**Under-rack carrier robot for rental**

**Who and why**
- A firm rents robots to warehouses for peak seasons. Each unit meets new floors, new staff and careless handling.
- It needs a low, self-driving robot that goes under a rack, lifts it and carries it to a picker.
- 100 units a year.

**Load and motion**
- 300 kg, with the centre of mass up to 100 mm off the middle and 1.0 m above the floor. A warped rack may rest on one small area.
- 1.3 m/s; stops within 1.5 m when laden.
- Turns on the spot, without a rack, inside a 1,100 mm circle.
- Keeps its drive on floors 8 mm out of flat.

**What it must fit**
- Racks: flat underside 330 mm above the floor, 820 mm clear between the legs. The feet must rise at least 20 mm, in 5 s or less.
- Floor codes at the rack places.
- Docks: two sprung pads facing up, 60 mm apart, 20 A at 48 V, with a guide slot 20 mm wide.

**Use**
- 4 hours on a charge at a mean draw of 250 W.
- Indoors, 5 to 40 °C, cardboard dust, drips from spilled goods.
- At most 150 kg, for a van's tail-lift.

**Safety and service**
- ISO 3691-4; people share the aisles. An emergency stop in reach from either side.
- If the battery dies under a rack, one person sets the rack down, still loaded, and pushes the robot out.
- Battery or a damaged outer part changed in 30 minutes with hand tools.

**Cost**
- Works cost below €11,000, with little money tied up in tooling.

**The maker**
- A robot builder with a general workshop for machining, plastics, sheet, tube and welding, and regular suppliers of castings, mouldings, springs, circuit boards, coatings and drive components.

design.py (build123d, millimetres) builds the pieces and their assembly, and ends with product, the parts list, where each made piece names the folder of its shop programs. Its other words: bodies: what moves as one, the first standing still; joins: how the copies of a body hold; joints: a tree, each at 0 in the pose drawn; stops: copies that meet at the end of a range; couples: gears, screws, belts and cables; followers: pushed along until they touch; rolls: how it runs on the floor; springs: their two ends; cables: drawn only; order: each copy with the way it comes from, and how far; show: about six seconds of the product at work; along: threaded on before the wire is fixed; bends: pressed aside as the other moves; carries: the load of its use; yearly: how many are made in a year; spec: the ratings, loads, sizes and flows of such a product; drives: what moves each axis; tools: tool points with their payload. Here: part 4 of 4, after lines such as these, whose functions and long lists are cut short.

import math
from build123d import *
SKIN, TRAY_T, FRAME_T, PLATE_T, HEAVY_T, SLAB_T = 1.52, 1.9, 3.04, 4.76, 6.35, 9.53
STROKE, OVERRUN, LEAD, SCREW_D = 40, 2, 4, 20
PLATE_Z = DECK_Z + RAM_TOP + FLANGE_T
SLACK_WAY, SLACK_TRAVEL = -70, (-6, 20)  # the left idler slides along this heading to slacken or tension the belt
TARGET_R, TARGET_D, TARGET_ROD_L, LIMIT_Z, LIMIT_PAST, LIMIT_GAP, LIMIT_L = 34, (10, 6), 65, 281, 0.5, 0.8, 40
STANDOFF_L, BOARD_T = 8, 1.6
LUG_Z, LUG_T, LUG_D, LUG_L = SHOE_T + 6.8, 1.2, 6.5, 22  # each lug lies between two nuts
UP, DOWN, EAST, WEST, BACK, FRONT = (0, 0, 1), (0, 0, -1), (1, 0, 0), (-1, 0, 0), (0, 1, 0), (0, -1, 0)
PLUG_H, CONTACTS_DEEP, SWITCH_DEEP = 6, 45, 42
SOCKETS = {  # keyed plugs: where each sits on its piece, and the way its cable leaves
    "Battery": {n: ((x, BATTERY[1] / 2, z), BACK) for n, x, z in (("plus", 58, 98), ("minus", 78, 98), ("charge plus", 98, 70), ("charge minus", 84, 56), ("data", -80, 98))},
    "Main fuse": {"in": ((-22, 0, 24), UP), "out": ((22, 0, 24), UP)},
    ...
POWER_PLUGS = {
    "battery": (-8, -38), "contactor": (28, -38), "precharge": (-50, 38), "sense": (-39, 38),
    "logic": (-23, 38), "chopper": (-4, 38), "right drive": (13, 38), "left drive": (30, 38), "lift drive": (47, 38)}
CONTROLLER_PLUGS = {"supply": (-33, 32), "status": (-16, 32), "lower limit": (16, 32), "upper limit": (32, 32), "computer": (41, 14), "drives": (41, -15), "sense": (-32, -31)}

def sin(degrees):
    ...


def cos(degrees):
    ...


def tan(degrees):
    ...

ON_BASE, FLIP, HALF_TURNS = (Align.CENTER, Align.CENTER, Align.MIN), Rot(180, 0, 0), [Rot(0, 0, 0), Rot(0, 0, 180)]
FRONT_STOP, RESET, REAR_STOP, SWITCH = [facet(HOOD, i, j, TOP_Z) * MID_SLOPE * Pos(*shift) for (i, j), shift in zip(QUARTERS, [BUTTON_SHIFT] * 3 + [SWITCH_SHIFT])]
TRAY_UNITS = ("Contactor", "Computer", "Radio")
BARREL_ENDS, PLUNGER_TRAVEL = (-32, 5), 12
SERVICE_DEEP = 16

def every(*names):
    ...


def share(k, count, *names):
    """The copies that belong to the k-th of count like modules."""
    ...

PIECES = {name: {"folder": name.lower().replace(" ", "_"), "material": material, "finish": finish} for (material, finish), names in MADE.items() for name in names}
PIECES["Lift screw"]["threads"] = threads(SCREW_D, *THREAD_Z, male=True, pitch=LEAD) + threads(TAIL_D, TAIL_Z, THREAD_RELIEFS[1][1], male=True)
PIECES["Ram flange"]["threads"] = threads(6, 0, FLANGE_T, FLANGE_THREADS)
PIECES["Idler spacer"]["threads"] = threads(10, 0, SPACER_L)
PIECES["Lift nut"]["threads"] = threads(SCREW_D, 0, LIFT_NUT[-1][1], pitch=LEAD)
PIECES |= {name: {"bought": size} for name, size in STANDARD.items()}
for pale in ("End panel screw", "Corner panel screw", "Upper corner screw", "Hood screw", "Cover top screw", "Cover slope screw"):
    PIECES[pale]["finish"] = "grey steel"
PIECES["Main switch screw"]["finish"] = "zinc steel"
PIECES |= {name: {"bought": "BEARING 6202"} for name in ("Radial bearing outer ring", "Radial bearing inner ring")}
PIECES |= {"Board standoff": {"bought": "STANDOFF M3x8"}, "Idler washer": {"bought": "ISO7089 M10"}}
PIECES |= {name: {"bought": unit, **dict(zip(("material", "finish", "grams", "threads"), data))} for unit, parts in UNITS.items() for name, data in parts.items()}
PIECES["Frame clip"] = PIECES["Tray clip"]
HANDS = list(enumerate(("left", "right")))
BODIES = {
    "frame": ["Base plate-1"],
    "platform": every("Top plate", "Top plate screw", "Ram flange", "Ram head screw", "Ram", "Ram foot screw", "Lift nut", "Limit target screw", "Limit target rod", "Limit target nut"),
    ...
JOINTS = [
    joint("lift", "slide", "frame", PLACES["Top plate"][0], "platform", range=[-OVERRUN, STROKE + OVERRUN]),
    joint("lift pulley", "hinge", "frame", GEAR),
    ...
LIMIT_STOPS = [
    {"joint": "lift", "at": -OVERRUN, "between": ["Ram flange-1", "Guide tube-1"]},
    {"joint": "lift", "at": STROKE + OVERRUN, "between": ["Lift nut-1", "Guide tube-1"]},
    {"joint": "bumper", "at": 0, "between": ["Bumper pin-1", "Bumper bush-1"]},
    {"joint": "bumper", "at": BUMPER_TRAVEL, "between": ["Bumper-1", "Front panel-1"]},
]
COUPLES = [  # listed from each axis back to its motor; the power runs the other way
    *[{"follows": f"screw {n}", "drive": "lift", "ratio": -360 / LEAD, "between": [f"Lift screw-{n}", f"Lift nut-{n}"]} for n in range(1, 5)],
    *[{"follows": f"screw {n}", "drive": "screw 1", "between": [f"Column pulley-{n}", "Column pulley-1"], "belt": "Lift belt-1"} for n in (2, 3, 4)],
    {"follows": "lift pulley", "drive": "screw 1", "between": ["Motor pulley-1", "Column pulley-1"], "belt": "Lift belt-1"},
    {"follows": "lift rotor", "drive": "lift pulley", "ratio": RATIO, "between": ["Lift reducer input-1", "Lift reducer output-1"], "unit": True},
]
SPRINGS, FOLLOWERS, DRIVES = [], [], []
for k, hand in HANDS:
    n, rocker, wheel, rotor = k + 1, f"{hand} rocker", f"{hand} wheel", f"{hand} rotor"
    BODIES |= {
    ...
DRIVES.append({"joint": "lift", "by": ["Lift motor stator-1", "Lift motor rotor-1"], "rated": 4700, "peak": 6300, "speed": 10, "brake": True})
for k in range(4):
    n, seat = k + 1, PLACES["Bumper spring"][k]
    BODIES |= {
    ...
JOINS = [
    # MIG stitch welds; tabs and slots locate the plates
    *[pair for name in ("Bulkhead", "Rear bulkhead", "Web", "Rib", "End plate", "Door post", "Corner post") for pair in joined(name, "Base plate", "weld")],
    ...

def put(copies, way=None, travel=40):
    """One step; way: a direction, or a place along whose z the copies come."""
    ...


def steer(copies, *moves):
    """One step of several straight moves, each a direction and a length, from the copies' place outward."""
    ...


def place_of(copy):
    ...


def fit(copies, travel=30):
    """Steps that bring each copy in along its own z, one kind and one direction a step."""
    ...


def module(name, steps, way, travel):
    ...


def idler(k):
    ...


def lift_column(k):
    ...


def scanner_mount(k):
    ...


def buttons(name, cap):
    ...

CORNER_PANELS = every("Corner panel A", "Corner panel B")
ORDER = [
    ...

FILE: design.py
    {"group": "lift", "steps": [
        put(["Deck-1"]), *fit(every("Column nut")), *[step for k in range(4) for step in lift_column(k)],
        *module("lift gearmotor", [
            put(["Motor hanger-1"]), *fit(every("Hanger nut")), put(every("Lift reducer housing", "Lift reducer output", "Lift reducer input"), DOWN, 60), *fit(every("Lift reducer screw")),
            put(every("Lift motor stator", "Lift motor rotor", "Lift motor brake", "Lift motor encoder"), EAST), *fit(every("Lift motor screw")),
            *fit(every("Motor key"), 10), *fit(every("Motor pulley"), 60), *fit(every("Pulley set screw"), 12),
        ], DOWN, 80),
        *fit(every("Hanger screw")), idler(1), put(["@idler 2"], DOWN), *fit(share(1, 2, "Idler washer", "Idler nut")),
        {"put": ["Lift belt-1"], "in_place": "wound"},  # laid on slack, before the tensioning idler goes in
        idler(0), steer(["@idler 1"], ((cos(SLACK_WAY), sin(SLACK_WAY), 0), SLACK_TRAVEL[1]), (DOWN, 28), (BACK, 70), (DOWN, 150)), *fit(share(0, 2, "Idler washer", "Idler nut")),
        *module("floor camera", [put(["Camera bracket-1"]), put(["Floor camera-1"], BACK), *fit(every("Floor camera screw"))], DOWN, 60), *fit(every("Camera bracket screw")),
        *fit(every("Servo drive", "Brake chopper", "Main fuse", "Drive screw", "Cable duct")),
        *fit(every("Deck grommet", "Deck clip", "Post", "Post foot screw")), put(every("Scanner standoff"), DOWN), *scanner_mount(0), *scanner_mount(1), *fit(every("Scanner plate screw")),
    ]},
    steer(["@lift"], (UP, 3.5), (BACK, 2), (UP, 200)),  # held back until the motor pulley has passed the bulkhead's brim, then set on the webs' tabs
    *fit(every("Deck screw")),
    put(["Battery-1"], BACK, 400), *fit(every("Battery screw")),
    *module("electronics", [
        put(["Electronics tray-1"]), put(every("Board standoff"), DOWN), *fit(every("Tray nut", "Tray grommet", "Equipment rail", "Rail screw")),
        *[put([copy], BACK, 270) for copy in every("Safety relay", "Terminal block", "Converter 24 V", "Converter 12 V")],
        *fit(every("Tray clip", "Limit switch", "Limit switch nut")), *fit(every("Power board", "Controller board", "Board screw", *TRAY_UNITS, "Unit screw"), 70),
        *module("upper frame", [put(["Upper frame-1"]), *fit(every("Frame clip"))], UP, 70), *fit(every("Tray screw"), 70),
    ], UP, 90),
    *module("target flange", [put(["Ram flange-2"]), *fit(every("Limit target nut", "Limit target screw", "Limit target rod"))], UP, 70), *fit([f"Ram flange-{n}" for n in (1, 3, 4)] + every("Ram head screw")),
    *fit(every("Front panel", "Rear panel"), 100), *fit(every("End panel screw", "Bumper spring")),
    *module("bumper", [put(["Bumper-1"]), put(every("Bumper flap"), UP)], FRONT, 120), *fit(every("Bumper screw")),
    *[put([copy], Plane(place_of(copy)).x_dir * (1 if " A" in copy else -1), 260) for copy in CORNER_PANELS],  # each slides along its facet, behind the bumper's wing
    *module("right panel", [put(["Right panel-1"]), put(every("Antenna base", "Antenna", "Antenna flag"), UP), *fit(every("Antenna nut"))], WEST, 100),
    *fit(every("Left panel"), 100), *fit(every("Side panel screw", "Corner panel screw", "Upper corner screw", "Ledge screw")),
    *module("hood", [
        put(["Hood-1"]), *fit(every("Hood nut"), 10), put(every("Rim stay"), DOWN), *buttons("Emergency stop", "head"), *buttons("Reset button", "cap"),
        *buttons("Release button", "cap"), *fit(every("Service socket", "Service socket nut"), 20),
        put(["Main switch body-1"], SWITCH * FLIP, 20), *fit(every("Main switch plate", "Main switch screw", "Main switch face", "Main switch knob")),
    ], UP, 90),
    *fit(every("Post head screw", "Hood screw", "Lid gasket", "Lid", "Lid screw")), *fit(every("End cover"), 80), *fit(every("Cover top screw", "Cover slope screw", "Top plate", "Top plate screw")),
]

# ---------------------------------------------------------------- harness
TERMINALS = {name: {key: (Vector(point) + Vector(way) * PLUG_H, way) for key, (point, way) in sockets.items()} for name, sockets in SOCKETS.items()}
TERMINALS |= {name: {key: ((x, y, BOARD_T), UP) for key, (x, y) in sockets.items()} for name, sockets in (("Power board", POWER_PLUGS), ("Controller board", CONTROLLER_PLUGS))}
TERMINALS["Power board"] |= {f"{key} {pin}": ((POWER_PLUGS[key][0] + x, POWER_PLUGS[key][1], BOARD_T), UP) for key in ("battery", "contactor") for pin, x in ((1, -3.6), (2, 3.6))}
TERMINALS |= {
    **dict.fromkeys(("Wheel motor brake", "Lift motor brake"), TERMINALS["Motor brake"]),
    **dict.fromkeys(("Emergency stop contacts", "Reset button contacts", "Release button contacts"), TERMINALS["Button contacts"]),
    "Limit switch": {"lead": ((0, 0, -LIMIT_L), DOWN)}, "Service socket": {"lead": ((0, 0, -SERVICE_DEEP), DOWN)},
    "Bumper switch": {key: ((x, 0, BARREL_ENDS[0]), DOWN) for key, x in (("in", -3), ("out", 3))},
    "Charge lug": {"barrel": ((0, LUG_L, LUG_D / 2), BACK)}, "Antenna base": {"lead": ((0, 0, -10), DOWN)},
}
PLUS, MINUS = (5, "red rubber"), (5, "black rubber")  # 6 mm2 silicone
DRIVE_SUPPLY, MOTOR_LEAD, ENCODER_LEAD = (7, "black rubber"), (8, "orange rubber"), (5, "green rubber")  # 2 x 2.5; 4 x 1.5; 3 screened pairs
SUPPLY, DATA, CAN, STOP_LOOP = (4, "brown rubber"), (4, "blue rubber"), (4, "purple rubber"), (4, "yellow rubber")  # 2 x 0.75; screened pairs; up to 8 x 0.14
DRIVE_SAFETY, SIGNAL, COAX = (5, "yellow rubber"), (3, "grey rubber"), (3, "black rubber")  # 14 x 0.14; 3 x 0.14; RG316
CABLE_BEND = 3.3  # radius in diameters


def cable(kind, start, end, lead_out, *way):
    """A cable between two terminals. It leaves each straight, lead_out and the last of way to its first corner; the corners are rounded."""
    (d, finish), (*corners, lead_in), ends = kind, way, []
    for copy, key in (start, end):
        point, out = TERMINALS[copy.rpartition("-")[0]][key]
        place = Plane(place_of(copy) * Plane(point, z_dir=out).location)
        ends.append((next((body for body, copies in BODIES.items() if copy in copies), "frame"), place.origin, place.z_dir))
    (_, a, out), (body, b, back) = ends
    points, through = [a, a + out * lead_out, *map(Vector, corners), b + back * lead_in, b], [list(ends[0])]
    for before, corner, after in zip(points, points[1:], points[2:]):
        u, v, carrier = (corner - before).normalized(), (after - corner).normalized(), body if after is b else "frame"
        half = u.get_angle(v) / 2
        if half > 0.5:
            reach, rise = CABLE_BEND * d * tan(half), CABLE_BEND * d * (1 / cos(half) - 1)
            through += [[carrier, corner - u * reach, u], [carrier, corner + (v - u).normalized() * rise, (u + v).normalized()], [carrier, corner + v * reach, v]]
    return {"d": d, "finish": finish, "through": [*through, [body, b, -back]]}


# Rails
#   48 V, 40 A: battery, main fuse, main switch, power board. The dock charges the battery's own port through the shoe, 20 A.
#   48 V drives, 30 A peak: power board, contactor, fuses of 15, 10 and 15 A, the power stages of servo drives 1 to 3.
#     The precharge, 15 ohm behind a 1 A slow fuse of 2 A2s, feeds capacitors only: 2350 uF take 0.26 A2s and 4 J at 58 V, and are full in 0.2 s.
#     The brake chopper (15 A fuse) takes what a full battery won't: a laden stop from 1.3 m/s gives back 0.4 kJ.
#   48 V logic, 5 A fuse: the two converters and the drives' logic (3 W each), so encoders, CAN and wheel speeds stay alive through every stop.
#   24 V, 2.5 A: converter, terminal block; controller board and limit switches 3 W, safety relay 5 W, and through the relay
#     the scanners 12 W, the contactor coil 4 W and the three brakes 21 W.
#   12 V, 5 A: converter; computer and radio. The computer feeds the cameras by USB.
# Motors: drive 1 runs the right wheel, 2 the lift and 3 the left wheel (18 A peak). Phases, encoder and brake each have a lead.
#   The controller board commands the drives and reads the battery over one CAN chain, and reads both limit switches.
# Plugs: each of the boards' small leads has a JST housing of its own: 24 V supply VH 2, precharge XH 2, CAN XH 3, RS-232 XH 4, relay status XH 5,
#   rail sense PH 2 at both ends, lower limit PH 3, upper limit PH 4.
# Stops: both buttons, both scanners' OSSD pairs and the chain of four bumper switches (bridged at its far end) are two-channel inputs of the safety relay.
#   Protective stop: a scanner's field, or the controller's "clear" line, which falls when the depth camera sees something under the scanners' plane (this line
#     is not safety rated). The contactor stays in; 2 s after the way is clear the buzzer sounds and the robot goes on by itself.
#   Emergency stop: a button or the bumper. It also drops the contactor (the relay reads its mirror contact), and latches. After the reset button the relay
#     precharges, and lets the contactor in once the controller's "charged" line tells of 90% on the rail; it gives up after 0.5 s.
#   Fields, picked by the wheel speeds: 1.6 m at 1.3 m/s (0.13 m of reaction, 1.06 m of ramp), 0.3 m at 0.3 m/s. They are muted only on the last
#     0.2 m to the charger, at a watched 0.08 m/s, from which the robot stops within 6.4 of the 8 mm that the bumper has left when it trips.
#     Posts and columns leave each scanner 222 degrees and shade a wedge beside each flank, so a turn from rest is held to 10 degrees a second until
#     its first 20 degrees have brought that floor into view.
# Recovery: the release button holds the drives off and lifts all three brakes; with a flat battery, 24 V comes in by the service socket.
#   A cordless driver on its lightest clutch then winds the lift down from the left side, 5 turns a mm, and the robot is pushed out from under its rack.
CABLES = [
    # 48 V
    cable(PLUS, ("Battery-1", "plus"), ("Main fuse-1", "in"), 19, 2),
    cable(PLUS, ("Main switch body-1", "in"), ("Main fuse-1", "out"), 10, (-168, -269, 268), (-115, -246, 289), (-50, -246, 289), (6, -243, 217), (10, 226, 217), (37, 265, 219), (46, 282, 160), 18),
    cable(PLUS, ("Main switch body-1", "out"), ("Power board-1", "battery 2"), 9, (-115, -260, 289), (-62, -260, 289), (-62, -239, 281), (-67, -213, 286), 20),
    cable(MINUS, ("Battery-1", "minus"), ("Power board-1", "battery 1"), 18, (76, 386, 165), (66, 272, 186), (34, 246, 224), (-4, 193, 224), (-6, -245, 224), (-48, -240, 279), 30),
    cable(PLUS, ("Power board-1", "contactor 1"), ("Contactor-1", "in"), 31, 14),
    cable(PLUS, ("Contactor-1", "out"), ("Power board-1", "contactor 2"), 7, (-18, -205, 289), 22),
    cable(PLUS, ("Charge lug-2", "barrel"), ("Battery-1", "charge plus"), 49, (-39, -263, 221), (-10, -217, 217), (1, 262, 217), (46, 270, 219), (49, 276, 165), (95, 386, 165), 18),
    cable(MINUS, ("Charge lug-1", "barrel"), ("Battery-1", "charge minus"), 12, (-27, -269, 41), (-40, -268, 222), (5, -230, 222), (11, 206, 222), (48, 255, 222), (65, 286, 172), (66, 385, 172), 18),
    # drives
    cable(DRIVE_SUPPLY, ("Power board-1", "right drive"), ("Servo drive-1", "supply"), 38, (-100, -29, 286), (-137, 65, 273), 24),
    cable(DRIVE_SUPPLY, ("Power board-1", "lift drive"), ("Servo drive-2", "supply"), 42, (38, -70, 276), 26),
    cable(DRIVE_SUPPLY, ("Power board-1", "left drive"), ("Servo drive-3", "supply"), 38, (39, -64, 286), (167, -61, 264), 26),
    cable(DRIVE_SUPPLY, ("Power board-1", "chopper"), ("Brake chopper-1", "supply"), 38, (-114, -94, 286), (-137, -78, 273), 24),
    cable(MOTOR_LEAD, ("Servo drive-1", "motor"), ("Wheel motor stator-2", "power"), 57, (-101, 62, 164), 28),
    cable(MOTOR_LEAD, ("Servo drive-2", "motor"), ("Lift motor stator-1", "power"), 28, (110, -170, 228), 45),
    cable(MOTOR_LEAD, ("Servo drive-3", "motor"), ("Wheel motor stator-1", "power"), 50, (106, 61, 201), 15),
    cable(ENCODER_LEAD, ("Servo drive-1", "encoder"), ("Wheel motor encoder-2", "signal"), 31, (-92, 66, 202), 66),
    cable(ENCODER_LEAD, ("Servo drive-2", "encoder"), ("Lift motor encoder-1", "signal"), 24, (117, -169, 228), 4),
    cable(ENCODER_LEAD, ("Servo drive-3", "encoder"), ("Wheel motor encoder-1", "signal"), 41, (93, 60, 199), 63),
    cable(CAN, ("Controller board-1", "drives"), ("Servo drive-2", "can in"), 23, (144, -76, 271), 22),
    cable(CAN, ("Servo drive-2", "can out"), ("Servo drive-3", "can in"), 15, 15),
    cable(CAN, ("Servo drive-3", "can out"), ("Servo drive-1", "can in"), 14, (177, 90, 263), (154, 90, 235), (-154, 90, 235), (-177, 90, 263), 14),
    cable(CAN, ("Servo drive-1", "can out"), ("Battery-1", "data"), 20, (-153, 123, 236), (-56, 243, 236), (-56, 299, 161), (-77, 383, 161), 14),
    # logic supplies
    cable(SUPPLY, ("Power board-1", "logic"), ("Converter 24 V-1", "in"), 27, (-98, -97, 274), (-128, 86, 274), 15),
    cable(SUPPLY, ("Converter 24 V-1", "through"), ("Converter 12 V-1", "in"), 15, 14),
    cable(SUPPLY, ("Converter 24 V-1", "out"), ("Terminal block-1", "in"), 15, 15),
    cable(SUPPLY, ("Service socket-1", "lead"), ("Terminal block-1", "service"), 7, (105, 260, 289), (-126, 260, 289), (-131, 131, 259), 19),
    cable(SUPPLY, ("Terminal block-1", "relay"), ("Safety relay-1", "supply"), 15, (4, 56, 292), 14),
    cable(SUPPLY, ("Terminal block-1", "controller"), ("Controller board-1", "supply"), 19, (7, -123, 296), 47),
    cable(SUPPLY, ("Converter 12 V-1", "computer"), ("Computer-1", "supply"), 32, 32),
    cable(SUPPLY, ("Converter 12 V-1", "radio"), ("Radio-1", "supply"), 7, (29, 198, 287), 15),
    cable(SUPPLY, ("Converter 12 V-1", "through"), ("Servo drive-1", "logic in"), 26, (-139, 78, 262), (-172, 78, 262), (-205, 110, 272), 23),
    cable(SUPPLY, ("Servo drive-1", "logic out"), ("Servo drive-3", "logic in"), 15, (-180, 22, 263), (-154, 22, 235), (154, 22, 235), (180, 22, 263), 15),
    cable(SUPPLY, ("Servo drive-3", "logic out"), ("Servo drive-2", "logic in"), 24, 24),
    # stop circuit: inputs
    cable(STOP_LOOP, ("Emergency stop contacts-1", "loop"), ("Safety relay-1", "front stop"), 8, (105, -246, 289), (45, -246, 289), (36, -50, 261), 31),
    cable(STOP_LOOP, ("Emergency stop contacts-2", "loop"), ("Safety relay-1", "rear stop"), 30, (-142, 266, 244), (-142, 120, 244), (-137, 64, 244), 7),
    cable(STOP_LOOP, ("Laser scanner-1", "safety"), ("Safety relay-1", "front scanner"), 14, (36, -263, 201), (36, -241, 246), (36, -202, 292), 15),
    cable(STOP_LOOP, ("Laser scanner-2", "safety"), ("Safety relay-1", "rear scanner"), 12, (-31, 257, 184), (-57, 244, 244), (-128, 206, 244), (-128, 21, 244), 13),
    cable(STOP_LOOP, ("Bumper switch-1", "out"), ("Bumper switch-2", "in"), 22, (-112, -368, 76), 22),
    cable(STOP_LOOP, ("Bumper switch-2", "out"), ("Bumper switch-3", "in"), 9, (-76, -368, 129), (76, -368, 129), 12),
    cable(STOP_LOOP, ("Bumper switch-3", "out"), ("Bumper switch-4", "in"), 22, (112, -368, 76), 22),
    cable(STOP_LOOP, ("Bumper switch-4", "out"), ("Safety relay-1", "bumper"), 27, (105, -358, 76), (47, -285, 168), (36, -218, 292), 15),
    cable(STOP_LOOP, ("Reset button contacts-1", "loop"), ("Safety relay-1", "reset"), 8, (105, 243, 289), (-112, 243, 289), (-113, 183, 269), (-128, 64, 269), 16),
    cable(STOP_LOOP, ("Release button contacts-1", "loop"), ("Safety relay-1", "release"), 6, (103, 247, 289), (-119, 247, 289), (-138, 227, 261), 27),
    # stop circuit: outputs
    cable(DRIVE_SAFETY, ("Safety relay-1", "right drive"), ("Servo drive-1", "safety"), 25, (-146, 60, 266), 18),
    cable(DRIVE_SAFETY, ("Safety relay-1", "lift drive"), ("Servo drive-2", "safety"), 18, (75, -45, 295), 15),
    cable(DRIVE_SAFETY, ("Safety relay-1", "left drive"), ("Servo drive-3", "safety"), 18, (142, 70, 293), (150, 70, 273), 13),
    cable(SUPPLY, ("Safety relay-1", "right brake"), ("Wheel motor brake-2", "coil"), 14, (-128, -48, 259), (-102, -48, 233), (-100, 60, 233), (-94, 61, 203), 17),
    cable(SUPPLY, ("Safety relay-1", "lift brake"), ("Lift motor brake-1", "coil"), 14, (97, -44, 245), (107, -73, 218), (115, -172, 218), 74),

    cable(SUPPLY, ("Safety relay-1", "left brake"), ("Wheel motor brake-1", "coil"), 5, (98, -40, 248), (98, -38, 219), (96, 65, 219), (85, 65, 194), 58),
    cable(STOP_LOOP, ("Safety relay-1", "contactor"), ("Contactor-1", "coil"), 15, 4),
    cable(SIGNAL, ("Safety relay-1", "precharge"), ("Power board-1", "precharge"), 14, 42),
    cable(STOP_LOOP, ("Safety relay-1", "status"), ("Controller board-1", "status"), 36, (46, -112, 270), 25),  # with "clear" and "charged"
    # sensors and data
    cable(SIGNAL, ("Controller board-1", "sense"), ("Power board-1", "sense"), 19, (-64, -135, 268), 19),
    cable(SIGNAL, ("Limit switch-1", "lead"), ("Controller board-1", "lower limit"), 8, (117, 164, 287), (117, -70, 287), 19),
    cable(SIGNAL, ("Limit switch-2", "lead"), ("Controller board-1", "upper limit"), 8, (121, 137, 287), (121, -102, 287), 15),
    cable(DATA, ("Laser scanner-1", "link"), ("Computer-1", "front scanner"), 13, (40, -258, 204), (40, -240, 252), (40, -58, 252), 5),
    cable(DATA, ("Docking camera-1", "link"), ("Computer-1", "docking camera"), 112, (58, -245, 242), 208),
    cable(DATA, ("Laser scanner-2", "link"), ("Computer-1", "rear scanner"), 14, (-36, 262, 188), (-36, 250, 244), (27, 149, 244), 9),
    cable(DATA, ("Floor camera-1", "link"), ("Computer-1", "floor camera"), 22, (95, 64, 189), (99, 65, 223), (99, -38, 223), 47),
    cable(DATA, ("Computer-1", "controller"), ("Controller board-1", "computer"), 39, (93, -77, 271), 23),
    cable(DATA, ("Computer-1", "radio"), ("Radio-1", "data"), 6, 6),
    cable(COAX, ("Antenna base-1", "lead"), ("Radio-1", "antenna"), 19, (-348, 39, 202), (-348, 232, 202), (-312, 268, 202), (-70, 268, 202), (-53, 258, 203), (43, 225, 284), 11),
]

product = {
    "name": "Deus warehouse mobile robot, rack carrier",
    "yearly": 100,
    "pieces": PIECES,
    "bodies": BODIES,
    "joins": JOINS,
    "joints": JOINTS,
    "stops": LIMIT_STOPS,
    "couples": COUPLES,
    "followers": FOLLOWERS,
    "springs": SPRINGS,
    "bends": [  # each flap folds against the panels and the frame that backs them
        [f"Bumper flap-{n}", copy] for n, own in ((1, ["Corner panel A-1", "Rib-2"]), (2, ["Corner panel B-2", "Rib-1"])) for copy in every("Front panel", "End plate") + own],
    "drives": DRIVES,
    "rolls": {"along": FRONT, "wheels": [*[[f"{hand} wheel", f"Wheel tyre-{k + 1}"] for k, hand in HANDS], *[[f"castor wheel {n}", f"Castor wheel-{n}"] for n in range(1, 5)]]},
    "tools": [{"on": "Top plate-1", "at": [0, 0, PLATE_Z + SLAB_T], "payload_kg": 300}],
    "carries": [{"on": ["Top plate-1"], "newtons": 2950}],
    "cables": CABLES,
    "order": ORDER,
    "show": [
        {"move": {"roll": 400}, "seconds": 1.5},
        {"move": {"lift": STROKE}, "seconds": 1.5},
        {"move": {"roll": 900}, "seconds": 2},
        {"move": {"lift": 0}, "seconds": 1.5},
    ],
    "spec": {"grams": 120000, "volts": 48, "watts": 250, "run_hours": 4},
}
